# Six-axis hexapod positioning platform

**Who and why**
- An instrument builder aligns mirrors, samples and antennas by hand. It needs a powered platform that moves them in six axes.
- It keeps each unit for years and does its own repairs.
- Volume: 25 a year.

**Motion, one axis at a time from mid position**
- ±60 mm horizontally, ±45 mm vertically.
- ±18° about each axis, through the middle of the payload face.
- 4 mm/s vertically.
- Steps of 0.5 µm or finer; return within 2 µm from either direction.

**Loads**
- 200 kg centred, base level.
- 80 kg sideways (785 N at the payload face), base on a wall.
- If power fails, the load stays put. Position is known at switch-on.

**Size and fit**
- Payload face 350 mm above the bench at mid travel, to suit existing beam lines.
- Within a 700 mm circle at mid travel; no more than 40 kg.
- Clear passage of at least 100 mm through the middle.
- Bench: nine M8 threads on a 544 mm circle, in three groups centred on 90°, 210° and 330°, spaced 22.5° within a group. Two 8 mm dowels on that circle, at 94° and −34°.
- Payload: M6 screws every 60° from 30°, on 150 and 200 mm circles. Two 8 mm dowels on a 204 mm circle, at 120° and 300°.
- A separate controller cabinet supplies 24 V and 5 V through six cables with twelve-pole M12 A-coded plugs, 1.5 A per contact.

**Environment and service**
- Indoor laboratory, light dust, no liquids.
- Fingers are kept out of the drives.
- A failed drive can be exchanged with the base still bolted down and the payload propped.

**Maker**
- A small precision machine shop. The volume doesn't carry moulds or casting patterns.
- One fitter assembles each unit with hand tools, gauges and a small press.

---

## What one leg has to do

I set six equal legs in a zigzag. The lower joint centres are 59 mm above the bench and the upper ones 33 mm below the payload face. At mid travel a leg is 294.4 mm long and leans 29°.

- **Upright load:** 1,960 N / (6 × cos 29°) ≈ 373 N per leg.
- **Sideways load:** the two legs nearest the load's direction carry two-thirds of it. Each sees 785 / 3 / 0.481 ≈ 544 N, one pushing and one pulling.
- **Away from the middle:** I estimate up to 790 N upright in two-axis moves, still to be tested.

I rate a leg at 1,200 N, with a 2,000 N peak. Steeper legs lose: at 15° the sideways case becomes 785 / 3 / 0.259 ≈ 1,010 N before any travel.

The pull matters as much as the size. Force reverses, so play anywhere in a leg's length becomes position error.

The brief's single-axis moves need −38.5 mm (platform down 45 mm) to +43.3 mm (tilt of 18°). The hard stops are at −46 and +52 mm, with limit switches 1.6 mm before them.

## Choosing the drive

| Choice | Taken | Rejected, and why |
|---|---|---|
| Leg | Extending strut | Fixed leg on a crank: ±45 mm at ±45° of swing needs a 64 mm arm, so 373 N asks 24 N m. A 2 mm lead asks 0.12 N m. |
| Screw | Ground ball screw 12 × 2, preloaded nut | Trapezoidal screw: it can hold without a brake, but its flank play shows at each reversal. |
| Motor place | Beside the screw | In line: gearhead, motor, brake and encoder are 91 mm long. At the inner stop only 1.9 mm is free between tube and rod fork. |
| Reduction | 5:1 gearhead and two 20:30 belts side by side | Belt alone: 1,200 N needs 0.38 N m at the screw and 0.25 N m at a motor that gives 0.26. |

With the gearhead, 1 N m at the motor gives about 18,500 N after losses, so rated force needs 0.065 N m. A strut speed of 4 mm/s is 900 rpm. A sixteenth step is 2 mm / (3,200 × 7.5) = 0.08 µm.

A ball screw runs back without power. Rated force returns about 0.05 N m to the motor, and a spring-applied brake holds 0.25 N m. The motor's maker lists no brake, so it is a special order. A multi-turn absolute encoder keeps the position.

A matched angular contact pair carries the screw. The rod slides in a bush at the tube's mouth and on an acetal ring at its piston. A bronze key stops it turning. The key's 0.05 mm of play at about 21.5 mm radius costs 2 × 0.05 / (2π × 21.5) mm ≈ 0.7 µm on reversal.

## Joints without play

A ball joint at each end would let the strut body spin about its own length, with the motor hanging from one side. The foot is therefore a cross between two forks, which fixes the body's direction. Plain bushes need running clearance, so each cross turns in four angular contact bearings. Two share each axis: up to 600 N each across it at rated force, against a static 1,450 N. The leg's lean also puts 1,200 × 0.48 ≈ 575 N along the foot yoke's axis at mid travel, and about 850 N at a 45° lean. Both exceed the preload of about 350 N. Whether that joint stays free of play at rated force is to be worked out, with the ears' spring included, and tested. If one bearing lets go below 850 N, thicker preload rings must raise the preload. A cap nips each bearing by 0.045 mm through a ring picked after gauging.

The head needs three rotations: twist on the rod, tilt in the fork, and swivel in the top plate. Each has a preloaded back-to-back pair. The twist pair takes the leg's whole force along its axis, so its stiffness at rated force is to be tested too. The swivel's eye stands 33 mm outside its flange, so taper rollers go there. At rated force the front bearing takes about 3.3 kN, against a static 14.6 kN.

At the peak, the 15 mm swivel shank bends to 2,000 × 39 / 332 ≈ 235 MPa. Its 0.5 mm fillet raises that to an estimated 520 MPa, so it is 42CrMo4 tempered to 750 MPa.

## Base, plate and plinths

The base is 580 mm across and 33 mm thick, with a 250 mm opening. Scallops and sloping lobes take weight off it. The top plate is 55 mm thick because it houses the 40 mm swivel spigots, with 13 mm above their bores. Its opening is 120 mm.

Each foot yoke is held by one M8 screw from below, which a bolted-down base would hide. A 10 mm plinth between yoke and base solves this: four M5 screws release it from above.

## Making 25 machines

Most strut pieces run at 150 a year. That suits bar, plate and jigs.

| Pieces | Material | Process and what it asks |
|---|---|---|
| Base ring; top plate | Aluminium 6061-T6 | Routed; milled. Pocket corners have cutter radii. |
| Base covers, belt hatch, rating plate | Aluminium 5052-H32 | Laser cut; flat outlines |
| Plinth | Aluminium 7075-T6 | Milled in two set-ups |
| Foot housing, foot plate | Aluminium 6061-T6 | Milled from above and below; the housing is also drilled from three sides for cover screws |
| Strut tube | Aluminium 6061-T6 | Turned, then milled; bore and bush seat in one chucking |
| Foot yoke | Stainless 17-4 PH, bought aged | Turned, then milled, more slowly than 420; no hardening afterwards |
| Strut fork | Stainless 420, bought tempered | Milled; no hardening afterwards |
| Cross | Stainless 303 | Milled; opposite seats reamed in one pass |
| Cross pin | Stainless 303 | Turned; stub and journal ground together |
| Bearing cap | Stainless 304 | Laser cut |
| Rod, rod fork, trunnion, its sleeve and cap, hub nut, retainer, swivel flange and spacer | Stainless 303 | Turned; milled, drilled or ground where needed |
| Swivel yoke | 42CrMo4, nickel plated | Turned, then its tongue milled |
| Guide ring; guide key | Acetal; phosphor bronze | Turned; milled |
| Strut cover | ASA | Printed in one piece with its bosses, then painted |
| Limit board | FR4 | Etched and assembled |

Bearings, ball screws, gear motors, belts, pulleys, seals and connectors are bought.

## One cable to each strut

Twelve cores suffice: four for the motor, two for the brake, two for the 5 V supply, two for encoder data and two for limits. The motor draws 0.85 A at its crest, within the contact's 1.5 A. A slack loop lets the strut swing. Links under the base covers lead to six controller sockets.

## Building and exchanging a strut

1. Fit plinths, covers and sockets to the base.
2. Build each strut on the bench: thrust bearings, screw and rod, tube, key, motor, both belts, then fork and covers.
3. Press both pins of a cross axis before fitting its bearings, so no pressing force passes through balls. Gauge, choose the preload rings and close the caps.
4. Stand the struts on their plinths and screw them down from below.
5. Build the swivels into the top plate. Hold it at height, plug the struts in for the moment to release their brakes, run the rods out over the tongues and fit the trunnions.
6. Bolt the base to the bench, plug in and calibrate.

To exchange a strut, prop the plate, unplug the cable, take off the trunnion's cap and draw screw, draw the trunnion by its M10 × 1 thread and remove four plinth screws. A belt change needs the strut on a workbench.

## Against the brief

| Target | Verdict |
|---|---|
| Travel and tilt | Met: −38.5 to +43.3 mm needed, −44.4 to +50.4 mm between switches |
| 4 mm/s vertically | To be tested under load; geometry gives 4.4 mm/s at +45 mm, the slowest height |
| 0.5 µm steps, 2 µm return | To be tested; a sixteenth of a motor step is 0.08 µm, but the play of gearhead, belts and key must first be summed |
| 200 kg upright | To be tested away from the middle; 373 N at mid travel |
| 80 kg sideways | To be tested away from the middle; 544 N at mid travel |
| Hold without power | Open: the brake has five times the torque needed, 0.25 N m against 0.05, but its special order is to be confirmed and the hold of one belt tested |
| Position at switch-on | Met by absolute encoders if they count the stroke's 98 / 2 × 7.5 ≈ 368 turns, which the order must fix |
| 350 mm height | Met: 59 + 258 + 33 mm |
| 700 mm circle | Met: about 605 mm |
| 40 kg | Met: about 32 kg, to be weighed |
| 100 mm passage | Met: 120 mm |
| Bench, payload and controller interfaces | Met: bolts and dowels on 544 mm, M6 threads on 150 and 200 mm, dowels on 204 mm, six twelve-pole M12 sockets |
| Fingers out of the drives | Met: the widest gap beside the rod is 8 mm, and the tube's end closes it 7 mm down |
| Strut exchange | Met: one plug, one trunnion and four M5 screws, with about 40 mm above them for a bent key at mid travel |
| Light dust | To be tested; rods have wipers and the 7900 joint bearings are sealed, but the covers aren't tight |
| Years of use | Not shown: the life of screw, belts and bearings has to be worked out from the buyer's yearly travel, still to be asked |
| Small shop, one fitter | No piece needs a mould or pattern; assembly by one fitter is to be tried, with a stand for the top plate that has yet to be drawn |

The weak spots stay open until what each one asks for is done:

- The encoder can't see gearhead or belt play. The controller must correct these along with the key's play.
- The brake acts through the belts, which carry about 27 N at rated force. Nothing else catches that screw, so a single 9 mm belt would drop it by breaking. Two of 4.5 mm therefore share the pulleys; the model draws the pair as one band 9 mm wide. Either must hold the peak's 27 × 2,000 / 1,200 ≈ 45 N alone, which is to be tested by cutting one under load. Both are looked over through the belt hatch at each service, with a mirror because the lower one hides the upper, so that a broken one is found.
- The foot yoke's ears are estimated at just under 600 MPa at peak force, which is all that tempered 420 yields at. The yoke is therefore 17-4 PH stainless, bought aged to 1,000 MPa yield, which gives 1,000 / 600 ≈ 1.7 at peak force but mills more slowly. The ears still need a load test.
- At full extension the rod's two guides are only 19 mm apart, centre to centre. They can bear little side load, so the share from the strut's own weight on a wall must be worked out before release.
- Moves of three or more axes near the stroke ends can exceed the joint angles. The controller checks each move before it starts and refuses these.
- At the inner stop the rod fork comes within 6 mm of the cover's top, a pinch point outside the drive. The controller therefore moves the struts only while a hold-to-run button is pressed: at 4 mm/s, letting go within half a second stops the fork within about 2 mm. That protects only whoever holds the button, so a guard round the gap, not in the model yet, must keep other hands out.

## Tests that hold up the release

Three tests come before release, because each guards against a falling payload or a crushed finger: cutting one of a strut's two belts at peak force, loading a foot yoke to the peak, and letting go of the hold-to-run button as a strut nears its inner stop.

design.py (build123d, millimetres) builds the pieces and their assembly, and ends with product, the parts list, where each made piece names the folder of its shop programs. Its other words: bodies: what moves as one, the first standing still; joins: how the copies of a body hold; joints: a tree, each at 0 in the pose drawn; stops: copies that meet at the end of a range; loops: pins that close a linkage; couples: gears, screws, belts and cables; cables: drawn only; order: each copy with the way it comes from, and how far; show: about six seconds of the product at work; stands: false if it is held, hung or bolted down; mounted: what a wall, door or bench holds; carries: the load of its use; yearly: how many are made in a year; spec: the ratings, loads, sizes and flows of such a product; drives: what moves each axis; tools: tool points with their payload; tolerances: datums, sizes and fits that matter, by piece. Part 1 of 3:

FILE: design.py
"""Six-axis positioning hexapod: a base ring, a top plate and six equal ball-screw struts with universal joints."""
import math
from collections import defaultdict
from functools import cache

from build123d import *


# ---------------------------------------------------------------- layout
HEIGHT = 350  # floor to top face, at mid travel
THIRDS = (0, 120, 240)
FOOT_OUT, FOOT_ASIDE, FOOT_Z = 231, 51, 59  # lower joint centre: along its lobe, across it, above the floor
HEAD_OUT, HEAD_ASIDE, HEAD_DROP = 152, 33, 33  # upper joint centre: out from the axis, across, under the top face
TOE_IN = 10  # the two motors of a pair turn toward each other
STROKE_IN, STROKE_OUT, OVERRUN = 46, 52, 1.6  # mid length to each hard stop, and limit switch to stop; the workspace takes 43 and 48.5
PITCHES = {2.5: 0.45, 3: 0.5, 4: 0.7, 5: 0.8, 6: 1, 8: 1.25}
CLEAR = {2.5: 2.9, 3: 3.4, 4: 4.5, 5: 5.5, 6: 6.6, 8: 9}
SLIP = 0.04  # off the diameter of a spigot or a sliding rod
PRESS = 0.03  # off the diameter of a reamed hole that takes a dowel tight
GROUND_FIT = 0.01  # off a journal whose rings are clamped, or on a pin that is pushed in without play
LEAD_IN = 0.5
EDGE_BREAK = 0.3  # milled on the open edges of base ring, top plate and plinths; smaller pieces are tumbled

# ---------------------------------------------------------------- base ring
BASE_D, BASE_BORE, BASE_T = 580, 250, 33
BASE_FLAT, SCALLOP_R, SCALLOP_AT = 233, 150, 349
SLOPE_AT, SLOPE = 205, 10  # each lobe falls off outside this line
BOLT_R, BOLT_ANGLES, BOLT_BORE, BOLT_SEAT_Z = 272, (-22.5, 0, 22.5), 15, 9  # ISO 4762 M8 bench bolts
BASE_DOWELS, DOWEL_D = (-34, 94), 8  # degrees on the bolt circle, 8 H7
EARTH_X, EARTH_Y, EARTH_DEEP = 12, 187, 11.5  # M6
LID_T, LID_PLAY = 2, 0.3
LID_EDGE = [(42, -105), (143, -163.5, 16), (94, -248)]  # one side of a cable cover
LID_SCREWS, LID_SCREW_DEEP = [(57, -128), (96, -214)], 8
BAY, BAY_FLOOR = [(80, -136, 9), (131, -163, 9), (115, -190, 9)], 4  # cable bay under each cover
CHANNEL_AT, CHANNEL_L, CHANNEL_W, CHANNEL_R, CHANNEL_DEEP = 171, 196, 42, 10, 16  # from bay to bay under each lobe; a wired socket passes it
OUTLET_X, OUTLET_Y = 92, -162  # where a strut plugs into the base
SOCKET_XS, SOCKET_Y, SOCKET_HOLE = (-30, 0, 30), -160, 16.2  # the controller's M12 sockets to IEC 61076-2-101
RATING_L, RATING_W, RATING_T, RATING_R, RATING_SCREWS = 50, 34, 0.8, 3, (42, 26)

# ---------------------------------------------------------------- top plate
TOP_D, TOP_BORE, TOP_T, TOP_EDGE, FACET_SLOPE = 289, 120, 55, 0.8, 13
TOP_FLAT = TOP_D / 2 * math.cos(math.radians(30))
PAYLOAD_RS, PAYLOAD_DEEP = (75, 100), 12  # M6, six on each circle
TOP_DOWEL_R, TOP_DOWEL_ANGLE, TOP_DOWEL_DEEP = 102, 120, 10
POCKET_X, POCKET_Y, POCKET_W, POCKET_L, POCKET_R, POCKET_DEEP = 21.5, 91, 29, 52, 8, 42  # from below
SEAT_OUT, SEAT_PLAY, SEAT_CORNER = 111, 0.5, 6.5  # upright seat of a swivel flange
SPIGOT_BORE_DEEP = 30.5  # its floor stands clear of the rear bearing's cage
NUT_ROOM_D, NUT_ROOM_DEEP = 27, 39

# ---------------------------------------------------------------- lower joint: a cross on four ball bearings, face to face
# 7900 angular contact bearings, here and in the head. The rated 1200 N loads one with 600 N of its static 1450.
JOINT_BORE, JOINT_OD, JOINT_W = 10, 22, 6
JOINT_SEAT, JOINT_JOURNAL = JOINT_OD - 0.01, JOINT_BORE + 0.004  # ISO 286 M5 and k5, where the strut's force crosses a bearing
EAR_R, EAR_TOP, EAR_FLANK, EAR_KNEE, EAR_CORNER = 13, 14, 22, 10, 2.5
FORK_IN, FORK_OUT, FORK_REACH, FORK_T = 14.5, 22, 28, 7  # the ears' faces; the strut fork's base from the joint centre, and how thick
CAP_T, CAP_SCREWS = 1.5, (13.3, 23)
# Each cap seats solid, and nips its bearing through a ring that is picked after gauging; the ear springs, and keeps about 350 N of preload.
PRELOAD_BORE, PRELOAD_T, PRELOAD_NIP = 18, FORK_OUT - FORK_IN - JOINT_W, 0.045
CROSS_L, CROSS_T, CROSS_CORNER = 26, 15, 4.5
STUB_D, STUB_L, STUB_TIGHT, PIN_COLLAR, PIN_L, PULLER_DEEP = 8, 8.5, 0.015, 12.6, 7.3, 6  # a pin of the cross, with an M4 thread to draw it out
YOKE_D, YOKE_REACH, YOKE_T, YOKE_SPIGOT, YOKE_SPIGOT_L = 52, 24.5, 6, 20, 3
WAIST_R, WAIST_DEEP, WAIST_W, WAIST_Z = 10, 2.5, 2, -10.5  # in the inner edges of the yoke's ears, where the strut fork's corners pass
YOKE_PIN_D, YOKE_PIN_L, YOKE_PIN_OUT, YOKE_PIN_R = 3, 8, 3.5, 15.5
PIN_SLOT_W, PIN_SLOT_RUN, PIN_SLOT_DEEP = 3.05, 1, 4.5  # along the radius, so that the spigot centres the yoke and the pin only clocks it
PLINTH_W, PLINTH_L, PLINTH_T, PLINTH_R, PLINTH_PLAY = 52, 58, 10, 5, 0.2
PLINTH_SCREWS, PLINTH_SCREW_DEEP = (40, 46), 11
YOKE_ACCESS = 20  # through the base, for the yoke's screw and its driver
PAD_Z = FOOT_Z - YOKE_REACH - YOKE_T - PLINTH_T

# ---------------------------------------------------------------- head: a fork that turns on the rod, a tongue in the fork, and its swivel
# Each of the three axes has a pair of bearings back to back, whose rings are clamped solid on their preload.
HEAD_D, HEAD_FLOOR, HEAD_T, HEAD_EDGE = 46, 17, 6.5, 1.5  # the rod fork's base
HEAD_EAR_R, HEAD_IN, HEAD_EAR_T = 11.5, 7.5, 12
HUB_D, HUB_L, HUB_FLATS = 28, 11, 26
HUB_LIP, HUB_LIP_T, HUB_THREAD, HUB_PITCH, HUB_THREAD_L = 14.5, 2.5, 23, 0.75, 4
HUB_NUT_BORE, HUB_NUT_T, HUB_NUT_PIN_D, HUB_NUT_PIN_R = 15, 2.8, 2, 9.2  # turned by a pin spanner
STEM_SHOULDER, STEM_SHORT, STEM_THREAD_L, HUB_GAP = 13.5, 0.5, 13.5, 0.5  # the rod's end in the hub
HUB_END, TWIST_Z = -HEAD_FLOOR - HEAD_T - HUB_L, -HEAD_FLOOR - HUB_LIP_T - 2 * JOINT_W
TRUNNION_CAP_D, TRUNNION_CAP_T, TRUNNION_SCREW_R, TRUNNION_SCREW_DEEP = 22, 2, 8.5, 5
TRUNNION_D, TRUNNION_PILOT_L, TRUNNION_BORE, TRUNNION_SINK = 13, 6.5, 9, 5.4
PULL_THREAD, PULL_PITCH, PULL_DEEP = 10, 1, 3.7  # in the trunnion's counterbore: a stud draws it out through a bush that stands on the ear
TONGUE_W, TONGUE_R, TONGUE_RISE, TONGUE_ARCH, TONGUE_BLEND = 13, 14, 3, 31, 4.2  # the slopes of its back and of its underside
TONGUE_WEB, SHIM_D = 16.4, 16  # the web between its two bearings keeps their shim on the axis
# 30202 taper roller bearings. The rated 1200 N loads the front one with 3.3 kN of its static 14.6.
SWIVEL_BORE, SWIVEL_OD, SWIVEL_W, CONE_W, CUP_W = 15, 35, 11.75, 11, 10
CUP_SEAT, CONE_SEAT = SWIVEL_OD - 0.03, SWIVEL_BORE + 0.007  # ISO 286 P7 and k6: cups and cones are pressed
DISC_D, DISC_T, SWIVEL_SHOULDER, SWIVEL_SINK, SWIVEL_FILLET = 34.4, 4.5, 24, 6, 0.5  # the disc closes the flange's bore
SWIVEL_WEB, SWIVEL_WEB_T, SPACER_D, SPACER_BORE, SWIVEL_NUT_FLATS, SWIVEL_NUT_T, SWIVEL_THREAD_L = 29, 8, 19, 15.5, 22, 7, 9.5
FLANGE_D, FLANGE_FLATS, FLANGE_T, FLANGE_SPIGOT, FLANGE_L = 62, 44, 8, 40, 36
FLANGE_SCREWS, FLANGE_BORE, FLANGE_SINK, FLANGE_SCREW_DEEP = (46, 20), 9.5, 5.2, 11
SWIVEL_REACH = HEAD_OUT - SEAT_OUT - FLANGE_T
FRONT_CUP, REAR_CUP = -SWIVEL_SINK - SWIVEL_W, -SWIVEL_SINK - SWIVEL_W - SWIVEL_WEB_T  # their backs, from the flange's face

# ---------------------------------------------------------------- strut: z from the lower joint centre, x toward the motor
BOX_W, BOX_R, BOX_END_R = 54, 8, 20
BOX_Z, BOX_TOP, DECK_Z, DECK_STEP = FORK_REACH + FORK_T, 66, 60, 28  # the foot housing
TUBE_Z, PILOT_PLAY = 62, 0.06  # the tube stands round a pilot that is cut together with the bearing seat
BELT_ROOM_D, BELT_NECK, BELT_ROOF = 37, 33, 49
MOTOR_ROOM, MOTOR_ROOM_R, MOTOR_ROOF = 41, 6.5, 55
TIE_PITCH = 43
FORK_SPIGOT_L, FORK_RECESS, FORK_RECESS_DEEP = 1.5, 20, 5.3
THRUST_BORE, THRUST_OD, THRUST_W, THRUST_LIP = 8, 22, 7, 19  # 708 angular contact bearings, a matched pair back to back
RETAINER_D, RETAINER_T, RETAINER_SPIGOT_L, RETAINER_SCREW_R, RETAINER_SCREW_DEEP = 39.4, 3, 1.3, 15.5, 6.5  # clear of the tube
RETAINER_GAP, STOP_D, STOP_BORE = 0.3, 20.5, 17  # it stands off the housing to clamp the outer rings; its collar is the lower stop
RETAINER_Z = BOX_TOP + RETAINER_GAP
SHOULDER_Z = RETAINER_Z - RETAINER_SPIGOT_L
THRUST_Z = SHOULDER_Z - 2 * THRUST_W
BELT_PITCH, BELT_W, BELT_TEETH, SCREW_TEETH, MOTOR_TEETH = 3, 9, 64, 30, 20  # HTD 3M; two 4.5 mm belts side by side, so that one still holds if the other breaks. The parting between them is not drawn
BELT_BACK, BELT_LAND, GROOVE_W, GROOVE_DEEP = 0.8, 0.38, 2, 1.28
BELT_TOOTH = [(0.35, 1.15), (0.65, 0.94), (0.88, 0.55), (1.1, 0)]
PULLEY_Z, PULLEY_L, PULLEY_RIM, PULLEY_HUB, PULLEY_HUB_L = 38.5, 10, 1, 16, 7  # where the teeth begin
MOTOR_X, MOTOR_SLIDE = 58.3, 1.2  # the belt goes on slack, and is tightened in slots
MOTOR_SIDE, MOTOR_HOLES, MOTOR_PILOT, MOTOR_SHAFT, MOTOR_SHAFT_L = 42.3, 31, 25, 8, 22  # NEMA 17 face
GEAR_D, GEAR_L, GEAR_FLANGE, GEAR_RATIO, MOTOR_L, ROTOR_D, ENCODER_D, ENCODER_L = 40, 28, 8, 5, 34, 5, 36, 13
BRAKE_L = 16
SCREW_D, SCREW_LEAD, SCREW_L, JOURNAL_L, JOURNAL_THREAD_L = 12, 2, 138, 34.5, 8.5
LOCKNUT_FLATS, LOCKNUT_T = 14, 6.5
NUT_D, NUT_L, NUT_FLANGE, NUT_FLATS, NUT_FLANGE_T, NUT_SCREW_R = 20, 28, 37, 24, 5, 14.5
NUT_SCREW_ANGLES, NUT_SCREW_DEEP = (60, 120, 240, 300), 8.5
DRIVE_KEY_W, DRIVE_KEY_L, DRIVE_KEY_SUNK, DRIVE_KEY_Z, MOTOR_KEY_Z = 2, 8, 1.2, 44.5, 51  # DIN 6885
TUBE_D, TUBE_BORE, TUBE_L, TUBE_FLANGE_T, TUBE_FLAT = 50, 40, 150, 12, 23.5
BUSH_D, BUSH_L, BUSH_OVERSIZE, BUSH_LIP, WIPER_D, WIPER_L, WIPER_SQUEEZE = 32, 15, 0.08, 30, 36, 5, 0.4
WIPER_GROOVE_W, WIPER_MOUTH = 3.7, 34  # the wiper is folded into its groove, whose rim keeps it in
ROD_D, ROD_Z = 28, 123  # ROD_Z: the piston's underside, at mid length
PISTON_D, PISTON_L, NUT_SEAT_L, ROD_BORE, ROD_BORE_L = 39, 15, 24, 19, 128.5
RING_SEAT, RING_L, RING_PRESS, RING_PLAY = 36, 7, 0.1, 0.2  # the press or a warm day swells the ring by half its play
BUSH_Z = ROD_Z + PISTON_L + STROKE_OUT - TUBE_Z  # the end of the tube's bore is the upper stop
KEY_W, KEY_L, KEY_T, KEY_FLOOR, KEY_SCREW_Z, KEY_PLAY, KEY_SINK, KEY_END_ROOM = 8, 14.5, 5, 18, 11.5, 0.05, 3.2, 0.8
MAGNET_D, MAGNET_T, MAGNET_PLAY = 4, 2, 0.1  # north pole out, because it passes behind the Hall switches
KEY_SPAN = KEY_L - KEY_W  # from its screw to its magnet
BOARD_W, BOARD_T, BOARD_FROM, BOARD_TO, BOARD_SCREW_ZS = 15, 1, 14.5, 144, (17.5, 140.5)  # along the tube
BOARD_HOLE, BOARD_PLUG_Z = 2.7, 68  # the mouth of its socket
CABLE_D, CABLE_X, CABLE_Y, LEAD_D = 6, 33.5, 26.5, 3  # beside the belt, on whichever side of the strut lies higher
SLEEVE_D, SLEEVE_SQUEEZE, CABLE_WAY_W = 12, 0.25, 14.5  # the leads' plugs pass the sleeve's hole, and the housing's notch is open
COVER_W, COVER_BACK, COVER_WALL, COVER_BACK_R, COVER_END_R = 76, 35, 2.5, 21, 33
COVER_TOP, COVER_EDGE, COVER_TAPER, COVER_MOUTH, MOUTH_SLOT = 219, 6, 1, 31, (44, 22)
BOSS_D, BOSS_PLAY = 9, 0.15  # from the cover to the tube at each upper screw
SHOULDER_FROM, SHOULDER_BULGES = 122, (58, 57.5, 56, 52, 44, 32, 19, 9.5, 3.5, 0.6, 0)  # how far the motor end stands out, at even steps
DIMPLE_X, DIMPLE_Z, DIMPLE_RUN, DIMPLE_R, DIMPLE_DEEP = 42, 104, 58, 30, 3.5  # a round-bottomed hollow, 28 by 86
COVER_LOW_Z, COVER_LOW_XS, COVER_HIGH_ZS = 48, (0, 56), (97, 168)
LOW_THREAD_END = BELT_ROOM_D / 2 - 1.3  # the lower screws' holes run through into the belt's room
SKIRT_TOP, SKIRT_INSET, COLLAR_D, COLLAR_TOP = 53, COVER_WALL + 0.4, 52, 41  # where the cover sits on housing and tube
TRAY_Z, TRAY_RIM_Z, TRAY_RIM, TRAY_PLAY = 27, 45, 2, 0.4
HATCH_SCREWS, BACK_SCREWS = [(x, y) for x in (50, 67) for y in (-25, 25)], [(-10, -31.5), (-10, 31.5)]
TRAY_SCREWS, TRAY_SCREW_DEEP, BACK_SCREW_BORE = HATCH_SCREWS + BACK_SCREWS, 8.5, 6.2
HATCH_FROM, HATCH_INSET, HATCH_R, HATCH_SINK = 38.5, 6.5, 4.5, 4  # a sunk lid under the motor's pulley and screws
HATCH_NECK, HATCH_SPLAY = 34, 9.5  # it narrows between the two cable holes

ON_FLOOR = (Align.CENTER, Align.CENTER, Align.MIN)
HANGING = (Align.CENTER, Align.CENTER, Align.MAX)
X, Y, Z = Vector(1, 0, 0), Vector(0, 1, 0), Vector(0, 0, 1)


def polar(r, angle):
    return r * math.cos(math.radians(angle)), r * math.sin(math.radians(angle))


def corners(dx, dy=None):
    return [(i * dx / 2, j * (dy or dx) / 2) for i, j in ((1, 1), (-1, 1), (-1, -1), (1, -1))]


def both_sides(points):
    """An outline from its half on the +x side."""
    return [*points, *[(-x, *rest) for x, *rest in reversed(points)]]


def rounded(points):
    """A polygon from (x, y) or (x, y, corner radius)."""
    twice_area = sum(a[0] * b[1] - a[1] * b[0] for a, b in zip(points, [*points[1:], points[0]]))
    with BuildSketch() as shape:
        Polygon(*[p[:2] for p in (points if twice_area > 0 else points[::-1])], align=None)
        for x, y, *radius in points:
            if radius:
                fillet(shape.vertices().sort_by_distance((x, y, 0))[0], radius[0])
    return shape.sketch


def oblong(x, y, length, width, radius):
    with BuildSketch() as shape:
        with Locations((x, y)):
            RectangleRounded(length, width, radius)
    return shape.sketch


def slot(x0, x1, width):
    """With the centres of its round ends at x0 and x1."""
    with BuildSketch() as shape:
        with Locations(((x0 + x1) / 2, 0)):
            SlotCenterToCenter(x1 - x0, width)
    return shape.sketch


def turned(profile):
    """A body of revolution from (radius, z)."""
    with BuildPart() as body:
        with BuildSketch(Plane.XZ):
            add(rounded(profile))
        revolve(axis=Axis.Z)
    return body.part


def ring(bore, outside, length, edge=0.3):
    r, big = bore / 2, outside / 2
    return turned([(r, 0), (big - edge, 0), (big, edge), (big, length - edge), (big - edge, length), (r, length)])


def drilled_depth(d, deep):
    """To the tip of the tap drill."""
    return deep + 3 * PITCHES[d] + 0.3 * (d - PITCHES[d])


@cache
def tapped(d, deep):
    """A blind thread, down from z = 0."""
    core, full = (d - PITCHES[d]) / 2, deep + 3 * PITCHES[d]
    return turned([(0, 0), (d / 2, 0), (d / 2, -deep), (core, -deep), (core, -full), (0, -drilled_depth(d, deep))])


@cache
def seat(d, deep):
    """A bore with its lead-in, down from z = 0."""
    return turned([(0, 0), (d / 2 + LEAD_IN, 0), (d / 2, -LEAD_IN), (d / 2, -deep), (0, -deep)])


def countersink(d, sunk=0.1):
    """For an ISO 10642 head, down from z = 0."""
    r = 1.12 * d + sunk
    return turned([(0, 0), (r, 0), (0, -r)])


def facing(at, way):
    """A place whose z points along way."""
    return Plane(at, z_dir=way).location


# ================================================================ base
FOOT_PADS = [Rot(0, 0, turn) * Pos(side * FOOT_ASIDE, FOOT_OUT, PAD_Z) for turn in THIRDS for side in (-1, 1)]
BOLTS = [polar(BOLT_R, 90 + turn + angle) for turn in THIRDS for angle in BOLT_ANGLES]
OUTLETS, INLETS = both_sides([(OUTLET_X, OUTLET_Y)]), [(x, SOCKET_Y) for x in SOCKET_XS]
RATING_HOLES = [(x, OUTLET_Y + y) for x, y in corners(*RATING_SCREWS)]


def base_outline():
    with BuildSketch() as outline:
        Circle(BASE_D / 2)
        with PolarLocations(BASE_FLAT, 3, start_angle=-90):
            Rectangle(BASE_D, BASE_D, align=(Align.MIN, Align.CENTER), mode=Mode.SUBTRACT)
        with PolarLocations(SCALLOP_AT, 3, start_angle=-90):
            Circle(SCALLOP_R, mode=Mode.SUBTRACT)
        Circle(BASE_BORE / 2, mode=Mode.SUBTRACT)
    return outline.sketch


def lid_recess():
    return rounded(both_sides(LID_EDGE))


def pad_outline():
    return oblong(0, 0, PLINTH_W + PLINTH_PLAY, PLINTH_L + PLINTH_PLAY, PLINTH_R - 0.5)


def channel_outline():
    return oblong(0, CHANNEL_AT, CHANNEL_L, CHANNEL_W, CHANNEL_R)


@cache
def make_base_ring():
    with BuildPart() as base:
        extrude(base_outline(), BASE_T)
        for turn in (Rot(0, 0, angle) for angle in THIRDS):
            with Locations(turn * Pos(0, SLOPE_AT, BASE_T) * Rot(-SLOPE, 0, 0)):
                Box(BASE_D, BASE_D / 4, BASE_T, align=(Align.CENTER, Align.MIN, Align.MIN), mode=Mode.SUBTRACT)
            extrude(turn * Pos(0, 0, BASE_T - LID_T) * lid_recess(), LID_T, mode=Mode.SUBTRACT)
            extrude(turn * Pos(0, 0, BAY_FLOOR) * rounded(both_sides(BAY)), BASE_T, mode=Mode.SUBTRACT)
            with BuildSketch(Plane(turn)):
                add(channel_outline())
            extrude(amount=CHANNEL_DEEP, mode=Mode.SUBTRACT)
            with Locations(*[turn * Pos(x, y, BASE_T - LID_T) for x, y in both_sides(LID_SCREWS)]):
                add(tapped(4, LID_SCREW_DEEP), mode=Mode.SUBTRACT)
        with BuildSketch(*[Plane(pad) for pad in FOOT_PADS]):
            add(pad_outline())
        extrude(amount=BASE_T, mode=Mode.SUBTRACT)
        with Locations(*[pad * Pos(*p) for pad in FOOT_PADS for p in corners(*PLINTH_SCREWS)]):
            add(tapped(5, PLINTH_SCREW_DEEP), mode=Mode.SUBTRACT)
        with Locations(*FOOT_PADS):
            Cylinder(YOKE_ACCESS / 2, PAD_Z, align=HANGING, mode=Mode.SUBTRACT)
        with Locations(*[(x, y, BOLT_SEAT_Z) for x, y in BOLTS]):
            Cylinder(BOLT_BORE / 2, BASE_T, align=ON_FLOOR, mode=Mode.SUBTRACT)
            Cylinder(CLEAR[8] / 2, BASE_T, mode=Mode.SUBTRACT)
        with Locations(*[polar(BOLT_R, angle) for angle in BASE_DOWELS]):
            Cylinder(DOWEL_D / 2, BASE_T, align=ON_FLOOR, mode=Mode.SUBTRACT)
        with Locations(*both_sides([(EARTH_X, EARTH_Y, BASE_T)])):
            add(tapped(6, EARTH_DEEP), mode=Mode.SUBTRACT)
    return base.part


def lid_outline(sockets):
    with BuildSketch() as outline:
        add(lid_recess())
        offset(amount=-LID_PLAY)
        add(base_outline(), mode=Mode.INTERSECT)
        with Locations(*both_sides(LID_SCREWS)):
            Circle(CLEAR[4] / 2, mode=Mode.SUBTRACT)
        with Locations(*sockets):
            Circle(SOCKET_HOLE / 2, mode=Mode.SUBTRACT)
    return outline.sketch


@cache
def make_cable_cover():
    with BuildPart() as lid:
        extrude(lid_outline(OUTLETS), LID_T)
        with Locations(*RATING_HOLES):
            Cylinder(2.5 / 2, LID_T, align=ON_FLOOR, mode=Mode.SUBTRACT)
    return lid.part


@cache
def make_socket_cover():
    with BuildPart() as lid:
        extrude(lid_outline(OUTLETS + INLETS), LID_T)
    return lid.part


def rating_outline():
    with BuildSketch() as outline:
        RectangleRounded(RATING_L, RATING_W, RATING_R)
        with Locations(*corners(*RATING_SCREWS)):
            Circle(CLEAR[2.5] / 2, mode=Mode.SUBTRACT)
    return outline.sketch


@cache
def make_rating_plate():
    with BuildPart() as plate:
        extrude(rating_outline(), RATING_T)
    return plate.part


def pin_slots():
    """One for a left strut, one for a right."""
    with BuildSketch() as slots:
        with Locations(*[Rot(0, 0, 90 + side * (60 + TOE_IN)) * Pos(YOKE_PIN_R, 0) for side in (-1, 1)]):
            SlotCenterToCenter(PIN_SLOT_RUN, PIN_SLOT_W)
    return slots.sketch


@cache
def make_plinth():
    with BuildPart() as plinth:
        with BuildSketch():
            RectangleRounded(PLINTH_W, PLINTH_L, PLINTH_R)
            Circle(CLEAR[8] / 2, mode=Mode.SUBTRACT)
            with Locations(*corners(*PLINTH_SCREWS)):
                Circle(CLEAR[5] / 2, mode=Mode.SUBTRACT)
        extrude(amount=PLINTH_T)
        with BuildSketch(Plane.XY.offset(PLINTH_T)):
            add(pin_slots())
        extrude(amount=-PIN_SLOT_DEEP, mode=Mode.SUBTRACT)
        with Locations((0, 0, PLINTH_T)):
            add(seat(YOKE_SPIGOT, YOKE_SPIGOT_L + 0.3), mode=Mode.SUBTRACT)
        add(countersink(8), rotation=(180, 0, 0), mode=Mode.SUBTRACT)
    return plinth.part


# ================================================================ top plate
def flange_seat_outline():
    """Seen from outside, about the middle of a joint side; it runs out below."""
    with BuildSketch() as outline:
        with Locations(*both_sides([(HEAD_ASIDE, 0)])):
            Circle(FLANGE_D / 2 + SEAT_PLAY)
        with Locations((0, FLANGE_FLATS / 2 + SEAT_PLAY)):
            Rectangle(TOP_D, TOP_T, align=(Align.CENTER, Align.MIN), mode=Mode.SUBTRACT)
        fillet(outline.vertices().group_by(Axis.Y)[-1], SEAT_CORNER)
    return outline.sketch


def top_pockets():
    return [Rot(0, 0, turn) * oblong(side * POCKET_X, POCKET_Y, POCKET_W, POCKET_L, POCKET_R) for turn in THIRDS for side in (-1, 1)]


PAYLOAD_HOLES = [polar(r, 30 + 60 * k) for r in PAYLOAD_RS for k in range(6)]
TOP_DOWELS = [polar(TOP_DOWEL_R, TOP_DOWEL_ANGLE + half) for half in (0, 180)]


@cache
def make_top_plate():
    with BuildPart() as top:
        with BuildSketch():
            RegularPolygon(TOP_D / 2, 6)
        extrude(amount=-TOP_T)
        chamfer(top.faces().sort_by(Axis.Z)[-1].edges(), TOP_EDGE)
        add(seat(TOP_BORE, TOP_T), mode=Mode.SUBTRACT)
        for turn in (Rot(0, 0, angle) for angle in THIRDS):
            with Locations(turn * Pos(0, -TOP_FLAT) * Rot(FACET_SLOPE, 0, 0)):
                Box(TOP_D, TOP_T, 3 * TOP_T, align=(Align.CENTER, Align.MAX, Align.CENTER), mode=Mode.SUBTRACT)
            side = turn * Pos(0, -SEAT_OUT, -HEAD_DROP) * Rot(90, 0, 0)
            extrude(side * flange_seat_outline(), TOP_T, mode=Mode.SUBTRACT)
            for centre in (side * Pos(x, 0) for x in (-HEAD_ASIDE, HEAD_ASIDE)):
                with Locations(centre):
                    add(seat(FLANGE_SPIGOT, SPIGOT_BORE_DEEP), mode=Mode.SUBTRACT)
                    Cylinder(NUT_ROOM_D / 2, NUT_ROOM_DEEP, align=HANGING, mode=Mode.SUBTRACT)
                    with Locations(*corners(*FLANGE_SCREWS)):
                        add(tapped(5, FLANGE_SCREW_DEEP), mode=Mode.SUBTRACT)
        for pocket in top_pockets():
            extrude(Pos(0, 0, -TOP_T) * pocket, POCKET_DEEP, mode=Mode.SUBTRACT)
        with Locations(*PAYLOAD_HOLES):
            add(tapped(6, PAYLOAD_DEEP), mode=Mode.SUBTRACT)
        with Locations(*TOP_DOWELS):
            add(seat(DOWEL_D, TOP_DOWEL_DEEP), mode=Mode.SUBTRACT)
    return top.part


# ================================================================ lower joint
# Every fork has its joint centre at the origin, its ears along y and its base below.
def ear_faces(out):
    return [Plane((0, side * out, 0), x_dir=X, z_dir=side * Y).location for side in (1, -1)]


def ear_end():
    """One flank of an ear, from its knee to its flat top."""
    cos, sin = polar(1, EAR_FLANK)
    return [(EAR_R, EAR_R * (1 - cos) / sin, EAR_KNEE), ((EAR_R - EAR_TOP * sin) / cos, EAR_TOP, EAR_CORNER)]


def ear_outline(reach):
    return rounded(both_sides([(EAR_R, -reach), *ear_end()]))


def fork_ears(reach):
    with BuildPart() as ears:
        extrude(Plane.XZ * ear_outline(reach), FORK_OUT, both=True)
        Box(YOKE_D, 2 * FORK_IN, 3 * reach, mode=Mode.SUBTRACT)
        with Locations(*ear_faces(FORK_OUT)):
            add(seat(JOINT_SEAT, FORK_OUT), mode=Mode.SUBTRACT)
            with Locations(*corners(*CAP_SCREWS)):
                Cylinder(2.5 / 2, FORK_OUT, align=HANGING, mode=Mode.SUBTRACT)
    return ears.part


WAIST_X = EAR_R - WAIST_DEEP + WAIST_R


def foot_yoke_profile():
    r, spigot, under = YOKE_D / 2, (YOKE_SPIGOT - SLIP) / 2, -YOKE_REACH - YOKE_T
    end = under - YOKE_SPIGOT_L
    return [(spigot - LEAD_IN, end), (spigot, end + LEAD_IN), (spigot, under), (r - LEAD_IN, under), (r, under + LEAD_IN), (r, -YOKE_REACH)]


@cache
def make_foot_yoke():
    with BuildPart() as yoke:
        profile = foot_yoke_profile()
        add(turned([(8 / 2, profile[0][1]), *profile, (8 / 2, -YOKE_REACH)]))
        with Locations((YOKE_PIN_R, 0, -YOKE_REACH)):
            Cylinder((YOKE_PIN_D - PRESS) / 2, YOKE_T, align=HANGING, mode=Mode.SUBTRACT)
        add(fork_ears(YOKE_REACH))
        with Locations(*both_sides([(WAIST_X, 0, WAIST_Z)])):
            Cylinder(WAIST_R, 2 * (FORK_IN + WAIST_W), rotation=(90, 0, 0), mode=Mode.SUBTRACT)
    return yoke.part


@cache
def make_strut_fork():
    with BuildPart() as fork:
        with BuildSketch(Plane.XY.offset(-FORK_REACH)):
            RectangleRounded(BOX_W, BOX_W, BOX_R)
            with Locations(*corners(TIE_PITCH)):
                Circle(5 / 2, mode=Mode.SUBTRACT)
        extrude(amount=-FORK_T)
        with Locations((0, 0, -BOX_Z)):
            Cylinder((BELT_ROOM_D - SLIP) / 2, FORK_SPIGOT_L, align=HANGING)
        chamfer(fork.faces().sort_by(Axis.Z)[0].edges(), LEAD_IN)
        with Locations((0, 0, FORK_RECESS_DEEP - BOX_Z)):
            Cylinder(FORK_RECESS / 2, FORK_T, align=HANGING, mode=Mode.SUBTRACT)
        add(fork_ears(FORK_REACH))
    return fork.part


def cap_outline():
    with BuildSketch() as outline:
        add(rounded(both_sides([*[(x, -y, radius) for x, y, radius in reversed(ear_end())], *ear_end()])))
        with Locations(*corners(*CAP_SCREWS)):
            Circle(CLEAR[2.5] / 2, mode=Mode.SUBTRACT)
    return outline.sketch


@cache
def make_bearing_cap():
    with BuildPart() as cap:
        extrude(cap_outline(), CAP_T)
    return cap.part


def cross_outline():
    with BuildSketch() as outline:
        Rectangle(CROSS_L, CROSS_L)
        chamfer(outline.vertices(), CROSS_CORNER)
    return outline.sketch


@cache
def make_cross():
    with BuildPart() as cross:
        extrude(cross_outline(), CROSS_T / 2, both=True)
        with Locations(*[Rot(0, 0, turn) * face for turn in (0, 90) for face in ear_faces(CROSS_L / 2)]):
            add(seat(STUB_D, 2 * LEAD_IN), mode=Mode.SUBTRACT)
        for turn in (0, 90):
            Cylinder(STUB_D / 2, CROSS_L, rotation=(90, turn, 0), mode=Mode.SUBTRACT)
    return cross.part


def cross_pin_profile(stock=0.0):
    """From the stub's tip to the journal's end, with the cross's face at 0; stock is left on both for grinding."""
    stub, journal, collar, shoulder = (STUB_D + STUB_TIGHT) / 2 + stock, JOINT_JOURNAL / 2 + stock, PIN_COLLAR / 2, FORK_IN - CROSS_L / 2
    return [(stub - 0.4, -STUB_L), (stub, 0.4 - STUB_L), (stub, 0), (collar, 0), (collar, shoulder), (journal, shoulder), (journal, PIN_L - 0.4), (journal - 0.4, PIN_L)]


@cache
def make_cross_pin():
    with BuildPart() as pin:
        add(turned([(0, -STUB_L), *cross_pin_profile(), (0, PIN_L)]))
        with Locations((0, 0, PIN_L)):
            add(tapped(4, PULLER_DEEP), mode=Mode.SUBTRACT)
    return pin.part


# ================================================================ head
HEAD_EAR_OUT = HEAD_IN + HEAD_EAR_T
TRUNNION_SCREWS = [polar(TRUNNION_SCREW_R, 45 + 90 * k) for k in range(4)]


def rod_fork_profiles(thread=HUB_THREAD):
    """Outside and bore, from the hub's end to the floor between the ears."""
    r, hub, under, bearing, lip = HEAD_D / 2, HUB_D / 2, -HEAD_FLOOR - HEAD_T, JOINT_OD / 2, -HEAD_FLOOR - HUB_LIP_T
    outside = [(hub - LEAD_IN, HUB_END), (hub, HUB_END + LEAD_IN), (hub, under), (r - HEAD_EDGE, under), (r, under + HEAD_EDGE), (r, -HEAD_FLOOR)]
    bore = [(thread / 2, HUB_END), (thread / 2, HUB_END + HUB_THREAD_L), (bearing, HUB_END + HUB_THREAD_L + LEAD_IN), (bearing, lip), (HUB_LIP / 2, lip), (HUB_LIP / 2, -HEAD_FLOOR)]
    return outside, bore


def head_ear_outline():
    with BuildSketch() as outline:
        Circle(HEAD_EAR_R)
        Rectangle(2 * HEAD_EAR_R, HEAD_FLOOR, align=(Align.CENTER, Align.MAX))
    return outline.sketch


@cache
def make_rod_fork():
    outside, bore = rod_fork_profiles()
    with BuildPart() as fork:
        extrude(Plane.XZ * head_ear_outline(), HEAD_EAR_OUT, both=True)
        Box(HEAD_D, 2 * HEAD_IN, 3 * HEAD_FLOOR, mode=Mode.SUBTRACT)
        with Locations(*ear_faces(HEAD_EAR_OUT)):
            add(seat(TRUNNION_D, HEAD_EAR_OUT), mode=Mode.SUBTRACT)
            with Locations(*TRUNNION_SCREWS):
                add(tapped(2.5, TRUNNION_SCREW_DEEP), mode=Mode.SUBTRACT)
        add(turned(outside + bore[::-1]))
        with Locations(*[Rot(0, 0, turn) * Pos(HUB_FLATS / 2, 0, HUB_END) for turn in (0, 180)]):
            Box(HUB_D, HUB_D, HUB_L, align=(Align.MIN, Align.CENTER, Align.MIN), mode=Mode.SUBTRACT)
    return fork.part


HUB_NUT_PINS = [polar(HUB_NUT_PIN_R, 90 * k) for k in range(4)]


def hub_nut_profile():
    r, bore = HUB_THREAD / 2, HUB_NUT_BORE / 2
    return [(r - LEAD_IN, HUB_NUT_T), (r, HUB_NUT_T - LEAD_IN), (r, 0), (bore, 0), (bore, HUB_NUT_T)]


@cache
def make_hub_nut():
    with BuildPart() as nut:
        add(turned(hub_nut_profile()))
        with Locations(*HUB_NUT_PINS):
            Hole(HUB_NUT_PIN_D / 2)
    return nut.part


# Trunnion and sleeve have their ear's outer face at 0. One screw from the outer side draws them on to the tongue's inner rings.
TRUNNION_STEP = TONGUE_W / 2 - HEAD_EAR_OUT
TRUNNION_TIP, TRUNNION_END = TRUNNION_STEP - TONGUE_W - TRUNNION_PILOT_L, -0.2


def trunnion_profile(stock=0.0):
    """From the tip to the outer end; stock is left on journal and seat for grinding."""
    journal, body = (JOINT_BORE - GROUND_FIT) / 2 + stock, (TRUNNION_D + GROUND_FIT) / 2 + stock
    return [(journal - 1, TRUNNION_TIP), (journal, TRUNNION_TIP + 1), (journal, TRUNNION_STEP), (body - 0.3, TRUNNION_STEP), (body, TRUNNION_STEP + 0.3), (body, TRUNNION_END)]


@cache
def make_trunnion():
    with BuildPart() as trunnion:
        add(turned([(0, TRUNNION_TIP), *trunnion_profile(), (0, TRUNNION_END)]))
        CounterBoreHole(CLEAR[5] / 2, TRUNNION_BORE / 2, TRUNNION_SINK)
        with Locations((0, 0, TRUNNION_END)):
            Cylinder(PULL_THREAD / 2, PULL_DEEP, align=HANGING, mode=Mode.SUBTRACT)
    return trunnion.part


def sleeve_profiles(stock=0.0):
    """Outside and pilot bore, from the inner end; stock is left on the seat for grinding."""
    body, cap, pilot, floor = (TRUNNION_D + GROUND_FIT) / 2 + stock, TRUNNION_CAP_D / 2, JOINT_BORE / 2, TRUNNION_STEP + TRUNNION_PILOT_L + 0.3
    outside = [(body - 0.3, TRUNNION_STEP), (body, TRUNNION_STEP + 0.3), (body, 0), (cap, 0), (cap, TRUNNION_CAP_T - 0.3), (cap - 0.3, TRUNNION_CAP_T)]
    return outside, [(pilot + 0.3, TRUNNION_STEP), (pilot, TRUNNION_STEP + 0.3), (pilot, floor), (5 / 2, floor)]


@cache
def make_trunnion_sleeve():
    outside, bore = sleeve_profiles()
    with BuildPart() as sleeve:
        add(turned([*outside, (5 / 2, TRUNNION_CAP_T), *bore[::-1]]))
        with Locations(*TRUNNION_SCREWS):
            Cylinder(CLEAR[2.5] / 2, TRUNNION_CAP_T, align=ON_FLOOR, mode=Mode.SUBTRACT)
    return sleeve.part


def trunnion_cap_profile():
    r = TRUNNION_CAP_D / 2
    return [(r - 0.3, TRUNNION_CAP_T), (r, TRUNNION_CAP_T - 0.3), (r, 0)]


@cache
def make_trunnion_cap():
    with BuildPart() as cap:
        add(turned([(0, TRUNNION_CAP_T), *trunnion_cap_profile(), (0, 0)]))
        with Locations(*TRUNNION_SCREWS):
            Hole(CLEAR[2.5] / 2)
    return cap.part


# The swivel yoke turns about z; its eye lies along x, and y points away from the rod.
SWIVEL_NUT_Z = REAR_CUP - SWIVEL_W
SWIVEL_END = SWIVEL_NUT_Z - SWIVEL_NUT_T - 1 - SWIVEL_REACH
SPACER_L = SWIVEL_WEB_T + 2 * (SWIVEL_W - CONE_W)


def swivel_profile():
    """From the shank's end to the rim of the disc. The cones slip over the thread."""
    r, shoulder, back, under = CONE_SEAT / 2, SWIVEL_SHOULDER / 2, -SWIVEL_REACH - SWIVEL_SINK, -SWIVEL_REACH - DISC_T
    crest, run_out = (SWIVEL_BORE - SLIP) / 2, SWIVEL_END + SWIVEL_THREAD_L
    return [(crest - 1, SWIVEL_END), (crest, SWIVEL_END + 1), (crest, run_out), (r, run_out + LEAD_IN), (r, back, SWIVEL_FILLET),
            (shoulder, back), (shoulder, under), (DISC_D / 2, under)]


def tongue_outline():
    """Seen along the eye, as (y, z). Its underside arches over the rod fork's base, which may tilt 35 degrees toward the flange."""
    back, under = polar(TONGUE_R, -TONGUE_RISE), polar(TONGUE_R, 180 + TONGUE_ARCH)
    root = lambda y, z: (y + (SWIVEL_REACH + z) * z / y, -SWIVEL_REACH, TONGUE_BLEND)
    with BuildSketch() as outline:
        Circle(TONGUE_R)
        add(rounded([back, root(*back), (DISC_D, -SWIVEL_REACH), (DISC_D, SWIVEL_END), (-DISC_D, SWIVEL_END), (-DISC_D, -SWIVEL_REACH), root(*under), under]))
    return outline.sketch


@cache
def make_swivel_yoke():
    with BuildPart() as yoke:
        add(turned([(0, SWIVEL_END), *swivel_profile(), (DISC_D / 2, TONGUE_R + 1), (0, TONGUE_R + 1)]))
        extrude(Plane.YZ * tongue_outline(), DISC_D, both=True, mode=Mode.INTERSECT)
        with Locations(*[Rot(0, 0, turn) * Pos(TONGUE_W / 2, 0, -SWIVEL_REACH) for turn in (0, 180)]):
            Box(DISC_D, 2 * DISC_D, 2 * SWIVEL_REACH, align=(Align.MIN, Align.CENTER, Align.MIN), mode=Mode.SUBTRACT)
        with Locations(*[facing(side * TONGUE_W / 2, side) for side in (X, -X)]):
            add(seat(JOINT_SEAT, JOINT_W), mode=Mode.SUBTRACT)
        Cylinder(TONGUE_WEB / 2, TONGUE_W, rotation=(0, 90, 0), mode=Mode.SUBTRACT)
    return yoke.part


@cache
def make_swivel_spacer():  # ground to the gauged gap between the cones less 0.02, so that the locknut seats on their preload
    with BuildPart() as spacer:
        with BuildSketch():
            Circle(SPACER_D / 2)
            Circle(SPACER_BORE / 2, mode=Mode.SUBTRACT)
        extrude(amount=SPACER_L)
    return spacer.part


def flange_profiles():
    """Outside and bore, from the face backward."""
    r, spigot, bearing, web = FLANGE_D / 2, (FLANGE_SPIGOT - SLIP) / 2, CUP_SEAT / 2, SWIVEL_WEB / 2
    outside = [(r - 1, 0), (r, -1), (r, -FLANGE_T), (spigot, -FLANGE_T), (spigot, LEAD_IN - FLANGE_L), (spigot - LEAD_IN, -FLANGE_L)]
    bore = [(bearing + LEAD_IN, 0), (bearing, -LEAD_IN), (bearing, FRONT_CUP), (web, FRONT_CUP),
            (web, REAR_CUP), (bearing, REAR_CUP), (bearing, LEAD_IN - FLANGE_L), (bearing + LEAD_IN, -FLANGE_L)]
    return outside, bore


@cache
def make_swivel_flange():
    outside, bore = flange_profiles()
    with BuildPart() as flange:
        add(turned(outside + bore[::-1]))
        Box(2 * FLANGE_D, FLANGE_FLATS, 3 * FLANGE_L, mode=Mode.INTERSECT)
        with Locations(*corners(*FLANGE_SCREWS)):
            CounterBoreHole(CLEAR[5] / 2, FLANGE_BORE / 2, FLANGE_SINK, FLANGE_T)
    return flange.part


# ================================================================ strut
RETAINER_SCREWS = [polar(RETAINER_SCREW_R, 45 + 90 * k) for k in range(4)]
MOTOR_SCREWS = [(MOTOR_X + x, y) for x, y in corners(MOTOR_HOLES)]
NUT_SCREWS = [polar(NUT_SCREW_R, angle) for angle in NUT_SCREW_ANGLES]
CABLE_HOLES = [(CABLE_X, side * CABLE_Y) for side in (1, -1)]
LOW_SCREWS = [((x, 0, COVER_LOW_Z), way) for x in COVER_LOW_XS for way in (Y, -Y)] + [((0, 0, COVER_LOW_Z), -X)]  # on the middle plane, and the way out
HIGH_SCREWS = [((0, 0, z), way) for z in COVER_HIGH_ZS for way in (Y, -Y)]


def box_outline():
    half, end = BOX_W / 2, MOTOR_X + BOX_W / 2
    return rounded([(-half, -half, BOX_R), (end, -half, BOX_END_R), (end, half, BOX_END_R), (-half, half, BOX_R)])


def skirt_outline():
    return cover_outline(SHOULDER_BULGES[0], SKIRT_INSET)


def motor_room():
    return oblong(MOTOR_X, 0, MOTOR_ROOM + 2 * MOTOR_SLIDE, MOTOR_ROOM, MOTOR_ROOM_R)


def belt_room():
    with BuildSketch() as room:
        Circle(BELT_ROOM_D / 2)
        Rectangle(MOTOR_X, BELT_NECK, align=(Align.MIN, Align.CENTER))
        add(motor_room())
    return room.sketch


def cable_ways():
    """A notch in either side."""
    with BuildSketch() as notches:
        with Locations(*[(x, y * 1.25) for x, y in CABLE_HOLES]):
            SlotCenterToCenter(CABLE_Y / 2, CABLE_WAY_W, rotation=90)
    return notches.sketch


def motor_slots():
    with BuildSketch() as slots:
        with Locations((MOTOR_X, 0)):
            SlotCenterToCenter(2 * MOTOR_SLIDE, MOTOR_PILOT + 0.2)
        with Locations(*MOTOR_SCREWS):
            SlotCenterToCenter(2 * MOTOR_SLIDE, CLEAR[4])
    return slots.sketch


@cache
def make_foot_housing():
    with BuildPart() as box:
        extrude(Pos(0, 0, BOX_Z) * box_outline(), TUBE_Z - BOX_Z)
        with Locations((0, 0, TUBE_Z)):
            Cylinder((TUBE_BORE - PILOT_PLAY) / 2, BOX_TOP - TUBE_Z, align=ON_FLOOR)
        chamfer(box.faces().sort_by(Axis.Z)[-1].edges(), LEAD_IN)
        extrude(Pos(0, 0, BOX_Z) * skirt_outline(), SKIRT_TOP - BOX_Z)
        with Locations((DECK_STEP, 0, DECK_Z)):
            Box(2 * BOX_W, 2 * BOX_W, BOX_W, align=(Align.MIN, Align.CENTER, Align.MIN), mode=Mode.SUBTRACT)
        extrude(Pos(0, 0, BOX_Z) * belt_room(), BELT_ROOF - BOX_Z, mode=Mode.SUBTRACT)
        with BuildSketch(Plane.XY.offset(BOX_Z)):
            add(motor_room())
        extrude(amount=MOTOR_ROOF - BOX_Z, mode=Mode.SUBTRACT)
        with BuildSketch(Plane.XY.offset(BOX_Z)):
            add(motor_slots())
            Circle(THRUST_LIP / 2)
            add(cable_ways())
            with Locations(*corners(TIE_PITCH)):
                Circle(CLEAR[5] / 2)
        extrude(amount=BOX_TOP, mode=Mode.SUBTRACT)
        with Locations((0, 0, BOX_TOP)):
            add(seat(THRUST_OD, BOX_TOP - THRUST_Z), mode=Mode.SUBTRACT)
            with Locations(*RETAINER_SCREWS):
                add(tapped(3, RETAINER_SCREW_DEEP), mode=Mode.SUBTRACT)
        with Locations(*[facing((x, y, BOX_Z), -Z) for x, y in TRAY_SCREWS]):
            add(tapped(3, TRAY_SCREW_DEEP), mode=Mode.SUBTRACT)
        with Locations(*[facing(Vector(at) + way * LOW_THREAD_END, way) for at, way in LOW_SCREWS]):
            Cylinder(3 / 2, COVER_W / 2, align=ON_FLOOR, mode=Mode.SUBTRACT)
    return box.part


def retainer_profile():
    r, spigot, bore, collar = RETAINER_D / 2, (THRUST_OD - SLIP) / 2, STOP_BORE / 2, STOP_D / 2
    stop = ROD_Z - STROKE_IN - NUT_FLANGE_T - RETAINER_Z
    return [(bore, -RETAINER_SPIGOT_L), (spigot - 0.3, -RETAINER_SPIGOT_L), (spigot, 0.3 - RETAINER_SPIGOT_L), (spigot, 0), (r, 0),
            (r, RETAINER_T - 0.3), (r - 0.3, RETAINER_T), (collar, RETAINER_T), (collar, stop), (bore, stop)]


@cache
def make_bearing_retainer():
    with BuildPart() as retainer:
        add(turned(retainer_profile()))
        with Locations(*[(x, y, RETAINER_T) for x, y in RETAINER_SCREWS]):
            add(countersink(3), mode=Mode.SUBTRACT)
            Cylinder(CLEAR[3] / 2, RETAINER_T, align=HANGING, mode=Mode.SUBTRACT)
    return retainer.part


def lower_centre(side):
    """Of a front strut: -1 is the left one."""
    x, y = polar(FOOT_OUT, -30)
    dx, dy = polar(FOOT_ASIDE, -120)
    return Vector(side * (x + dx), y + dy, FOOT_Z)


def upper_centre(side):
    return Vector(side * HEAD_ASIDE, -HEAD_OUT, HEIGHT - HEAD_DROP)


STRUT_L = (upper_centre(1) - lower_centre(1)).length
ROD_L, STEM_Z = (STRUT_L + z - ROD_Z for z in (HUB_END - HUB_GAP, TWIST_Z))
STEM_TOP = STEM_Z + 2 * JOINT_W - STEM_SHORT
KEY_LOW, KEY_HIGH = (ROD_Z + KEY_SCREW_Z - TUBE_Z + move for move in (-STROKE_IN, STROKE_OUT))  # the key's screw along the tube, at the stops


def tube_bore_profile():
    bore, lip, bush, wiper, step = TUBE_BORE / 2, BUSH_LIP / 2, BUSH_D / 2, WIPER_D / 2, TUBE_L - WIPER_L
    mouth, rim = WIPER_MOUTH / 2, step + WIPER_GROOVE_W
    return [(bore + LEAD_IN, 0), (bore, LEAD_IN), (bore, BUSH_Z), (bush + LEAD_IN, BUSH_Z), (bush, BUSH_Z + LEAD_IN), (bush, BUSH_Z + BUSH_L), (lip, BUSH_Z + BUSH_L), (lip, step),
            (wiper, step), (wiper, rim), (mouth, rim), (mouth, TUBE_L - LEAD_IN), (mouth + LEAD_IN, TUBE_L)]


def key_slot():
    """Along x. The key never reaches its ends."""
    return slot(KEY_LOW - KEY_END_ROOM, KEY_HIGH + KEY_SPAN + KEY_END_ROOM, KEY_W)


def back_plane(out):
    """On the back of the strut: x runs up the strut and z points out."""
    return Plane((-out, 0, 0), x_dir=Z, z_dir=-X)

@cache
def make_strut_tube():
    with BuildPart() as tube:
        with BuildSketch():
            RectangleRounded(BOX_W, BOX_W, BOX_R)
            with Locations(*corners(TIE_PITCH)):
                Circle(CLEAR[5] / 2, mode=Mode.SUBTRACT)
        extrude(amount=TUBE_FLANGE_T)
        Cylinder(COLLAR_D / 2, COLLAR_TOP, align=ON_FLOOR)
        Cylinder(TUBE_D / 2, TUBE_L, align=ON_FLOOR)
        chamfer(tube.faces().sort_by(Axis.Z)[-1].edges(), 2)
        add(turned([(0, 0), *tube_bore_profile(), (0, TUBE_L)]), mode=Mode.SUBTRACT)
        with Locations((-TUBE_FLAT, 0, TUBE_FLANGE_T)):
            Box(TUBE_D, TUBE_D, TUBE_L, align=(Align.MAX, Align.CENTER, Align.MIN), mode=Mode.SUBTRACT)
        with BuildSketch(back_plane(KEY_FLOOR - 0.5)):
            add(key_slot())
        extrude(amount=TUBE_D, mode=Mode.SUBTRACT)
        with Locations(*[facing((-TUBE_FLAT, 0, z), -X) for z in BOARD_SCREW_ZS]):
            Cylinder(2.5 / 2, TUBE_D / 4, align=HANGING, mode=Mode.SUBTRACT)
        with Locations(*[facing(Vector(at) + way * TUBE_D / 2 - Z * TUBE_Z, way) for at, way in HIGH_SCREWS]):
            Cylinder(3 / 2, TUBE_D / 4, mode=Mode.SUBTRACT)
    return tube.part


def rod_profiles(stock=0.0):
    """Outside and bore, from the piston upward; stock is left on rod and stem for grinding."""
    neck, piston, r = (RING_SEAT + RING_PRESS) / 2, PISTON_D / 2, (ROD_D - SLIP) / 2 + stock
    nut, core, shoulder, stem = NUT_D / 2, ROD_BORE / 2, STEM_SHOULDER / 2, (JOINT_BORE - GROUND_FIT) / 2 + stock
    outside = [(neck - LEAD_IN, 0), (neck, LEAD_IN), (neck, RING_L), (piston, RING_L), (piston, PISTON_L - LEAD_IN), (piston - LEAD_IN, PISTON_L), (r, PISTON_L),
               (r, ROD_L - 1), (r - 1, ROD_L), (shoulder, ROD_L), (shoulder, STEM_Z), (stem, STEM_Z), (stem, STEM_TOP - LEAD_IN), (stem - LEAD_IN, STEM_TOP)]
    return outside, [(nut + LEAD_IN, 0), (nut, LEAD_IN), (nut, NUT_SEAT_L), (core, NUT_SEAT_L), (core, ROD_BORE_L)]


def key_seat():
    return slot(KEY_SCREW_Z, KEY_SCREW_Z + KEY_SPAN, KEY_W)


@cache
def make_rod():
    outside, bore = rod_profiles()
    with BuildPart() as rod:
        add(turned([*outside, (0, STEM_TOP), (0, ROD_BORE_L), *bore[::-1]]))
        with BuildSketch(back_plane(KEY_FLOOR)):
            add(key_seat())
        extrude(amount=KEY_T, mode=Mode.SUBTRACT)
        with Locations(facing((-KEY_FLOOR, 0, KEY_SCREW_Z), -X)):
            Cylinder(3 / 2, KEY_FLOOR, align=HANGING, mode=Mode.SUBTRACT)
        with Locations(*[facing((x, y, 0), -Z) for x, y in NUT_SCREWS]):
            add(tapped(4, NUT_SCREW_DEEP), mode=Mode.SUBTRACT)
        with Locations((0, 0, STEM_TOP)):
            add(tapped(6, STEM_THREAD_L), mode=Mode.SUBTRACT)
    return rod.part


@cache
def make_guide_ring():
    with BuildPart() as guide:
        add(ring(RING_SEAT, TUBE_BORE - RING_PLAY, RING_L, LEAD_IN))
    return guide.part


def key_outline():
    return slot(0, KEY_SPAN, KEY_W - KEY_PLAY)


@cache
def make_guide_key():
    with BuildPart() as key:
        with BuildSketch():
            add(key_outline())
        extrude(amount=KEY_T)
        with Locations((0, 0, KEY_T)):
            CounterBoreHole(CLEAR[3] / 2, 6 / 2, KEY_SINK)
        with Locations((KEY_SPAN, 0, KEY_T)):
            Cylinder((MAGNET_D + MAGNET_PLAY) / 2, MAGNET_T, align=HANGING, mode=Mode.SUBTRACT)
    return key.part


@cache
def make_limit_board():
    with BuildPart() as board:
        with BuildSketch():
            with Locations((BOARD_FROM, 0)):
                Rectangle(BOARD_TO - BOARD_FROM, BOARD_W, align=(Align.MIN, Align.CENTER))
            with Locations(*[(z, 0) for z in BOARD_SCREW_ZS]):
                Circle(BOARD_HOLE / 2, mode=Mode.SUBTRACT)
        extrude(amount=BOARD_T)
    return board.part


def cover_outline(bulge, inset=0.0):
    x, y, back, end = COVER_BACK - inset, COVER_W / 2 - inset, COVER_BACK_R - inset, COVER_END_R - inset - 0.15 * (SHOULDER_BULGES[0] - bulge)
    return rounded([(-x, -y, back), (x + bulge, -y, end), (x + bulge, y, end), (-x, y, back)])


def cover_taper(z):
    return (z - BOX_Z) * math.tan(math.radians(COVER_TAPER))


DIMPLES = [Plane((DIMPLE_X, side * (COVER_W / 2 - cover_taper(DIMPLE_Z)), DIMPLE_Z), x_dir=Vector(0, -side * cover_taper(BOX_Z + 1), 1),
                 z_dir=Vector(0, -side, -cover_taper(BOX_Z + 1))).offset(DIMPLE_DEEP - DIMPLE_R).location for side in (1, -1)]


def dimple(radius):
    """A roll with round ends, along x."""
    with BuildPart() as roll:
        with BuildSketch():
            SlotCenterToCenter(DIMPLE_RUN, 2 * radius)
            split(bisect_by=Plane.XZ)
        revolve(axis=Axis.X)
    return roll.part


def cover_body(inset):
    """The cover's skin, or the room inside it: a foot, a flowing shoulder over the motor, a rounded top and a dimple in each side."""
    neck, top = COVER_TOP - COVER_EDGE - 1, COVER_TOP - inset
    step, last = (neck - SHOULDER_FROM) / (len(SHOULDER_BULGES) - 1), len(SHOULDER_BULGES) - 1
    slopes = [(SHOULDER_BULGES[k - 1] - SHOULDER_BULGES[k + 1]) / (2 * step) if 0 < k < last else 0 for k in range(last + 1)]
    row = lambda z, bulge: Pos(0, 0, z) * cover_outline(bulge, inset + cover_taper(z))
    rows = [row(SHOULDER_FROM + k * step, bulge - inset * (math.hypot(1, slope) - 1)) for k, (bulge, slope) in enumerate(zip(SHOULDER_BULGES, slopes))]
    with BuildPart() as body:
        loft([rows[-1], row(top, 0)], ruled=True)
        fillet(body.faces().sort_by(Axis.Z)[-1].edges(), COVER_EDGE - inset)
        loft(rows)
        loft([row(BOX_Z, SHOULDER_BULGES[0]), rows[0]], ruled=True)
        with Locations(*DIMPLES):
            add(dimple(DIMPLE_R + inset), mode=Mode.SUBTRACT)
    return body.part


COVER_SCREWS = [(Vector(at) + way * ((COVER_W / 2 if way.Y else COVER_BACK) - cover_taper(at[2] - 3)), way) for at, way in LOW_SCREWS + HIGH_SCREWS]


@cache
def make_strut_cover():
    with BuildPart() as cover:
        add(cover_body(0))
        add(cover_body(COVER_WALL), mode=Mode.SUBTRACT)
        with BuildSketch(Plane.XY.offset(COVER_TOP)):
            Circle(COVER_MOUTH / 2)
            SlotOverall(*MOUTH_SLOT, rotation=90)
        extrude(amount=-2 * COVER_WALL, mode=Mode.SUBTRACT)
        for (x, y, z), way in HIGH_SCREWS:
            foot = (COLLAR_D if z < TUBE_Z + COLLAR_TOP else TUBE_D) / 2 + BOSS_PLAY
            with Locations(facing(Z * z + way * foot, way)):
                Cylinder(BOSS_D / 2, (COVER_W - COVER_WALL) / 2 - cover_taper(z) - foot, align=ON_FLOOR)
        with Locations(*[facing(at, way) for at, way in COVER_SCREWS]):
            Cylinder(CLEAR[3] / 2, COVER_W / 2, mode=Mode.SUBTRACT)
    return cover.part


def tray_window():
    return oblong(0, 0, BOX_W + 1, BOX_W + 1, BOX_R + 0.5)


def hatch_opening():
    return oblong(HATCH_FROM + MOTOR_ROOM / 2, 0, MOTOR_ROOM, MOTOR_ROOM, MOTOR_ROOM_R)
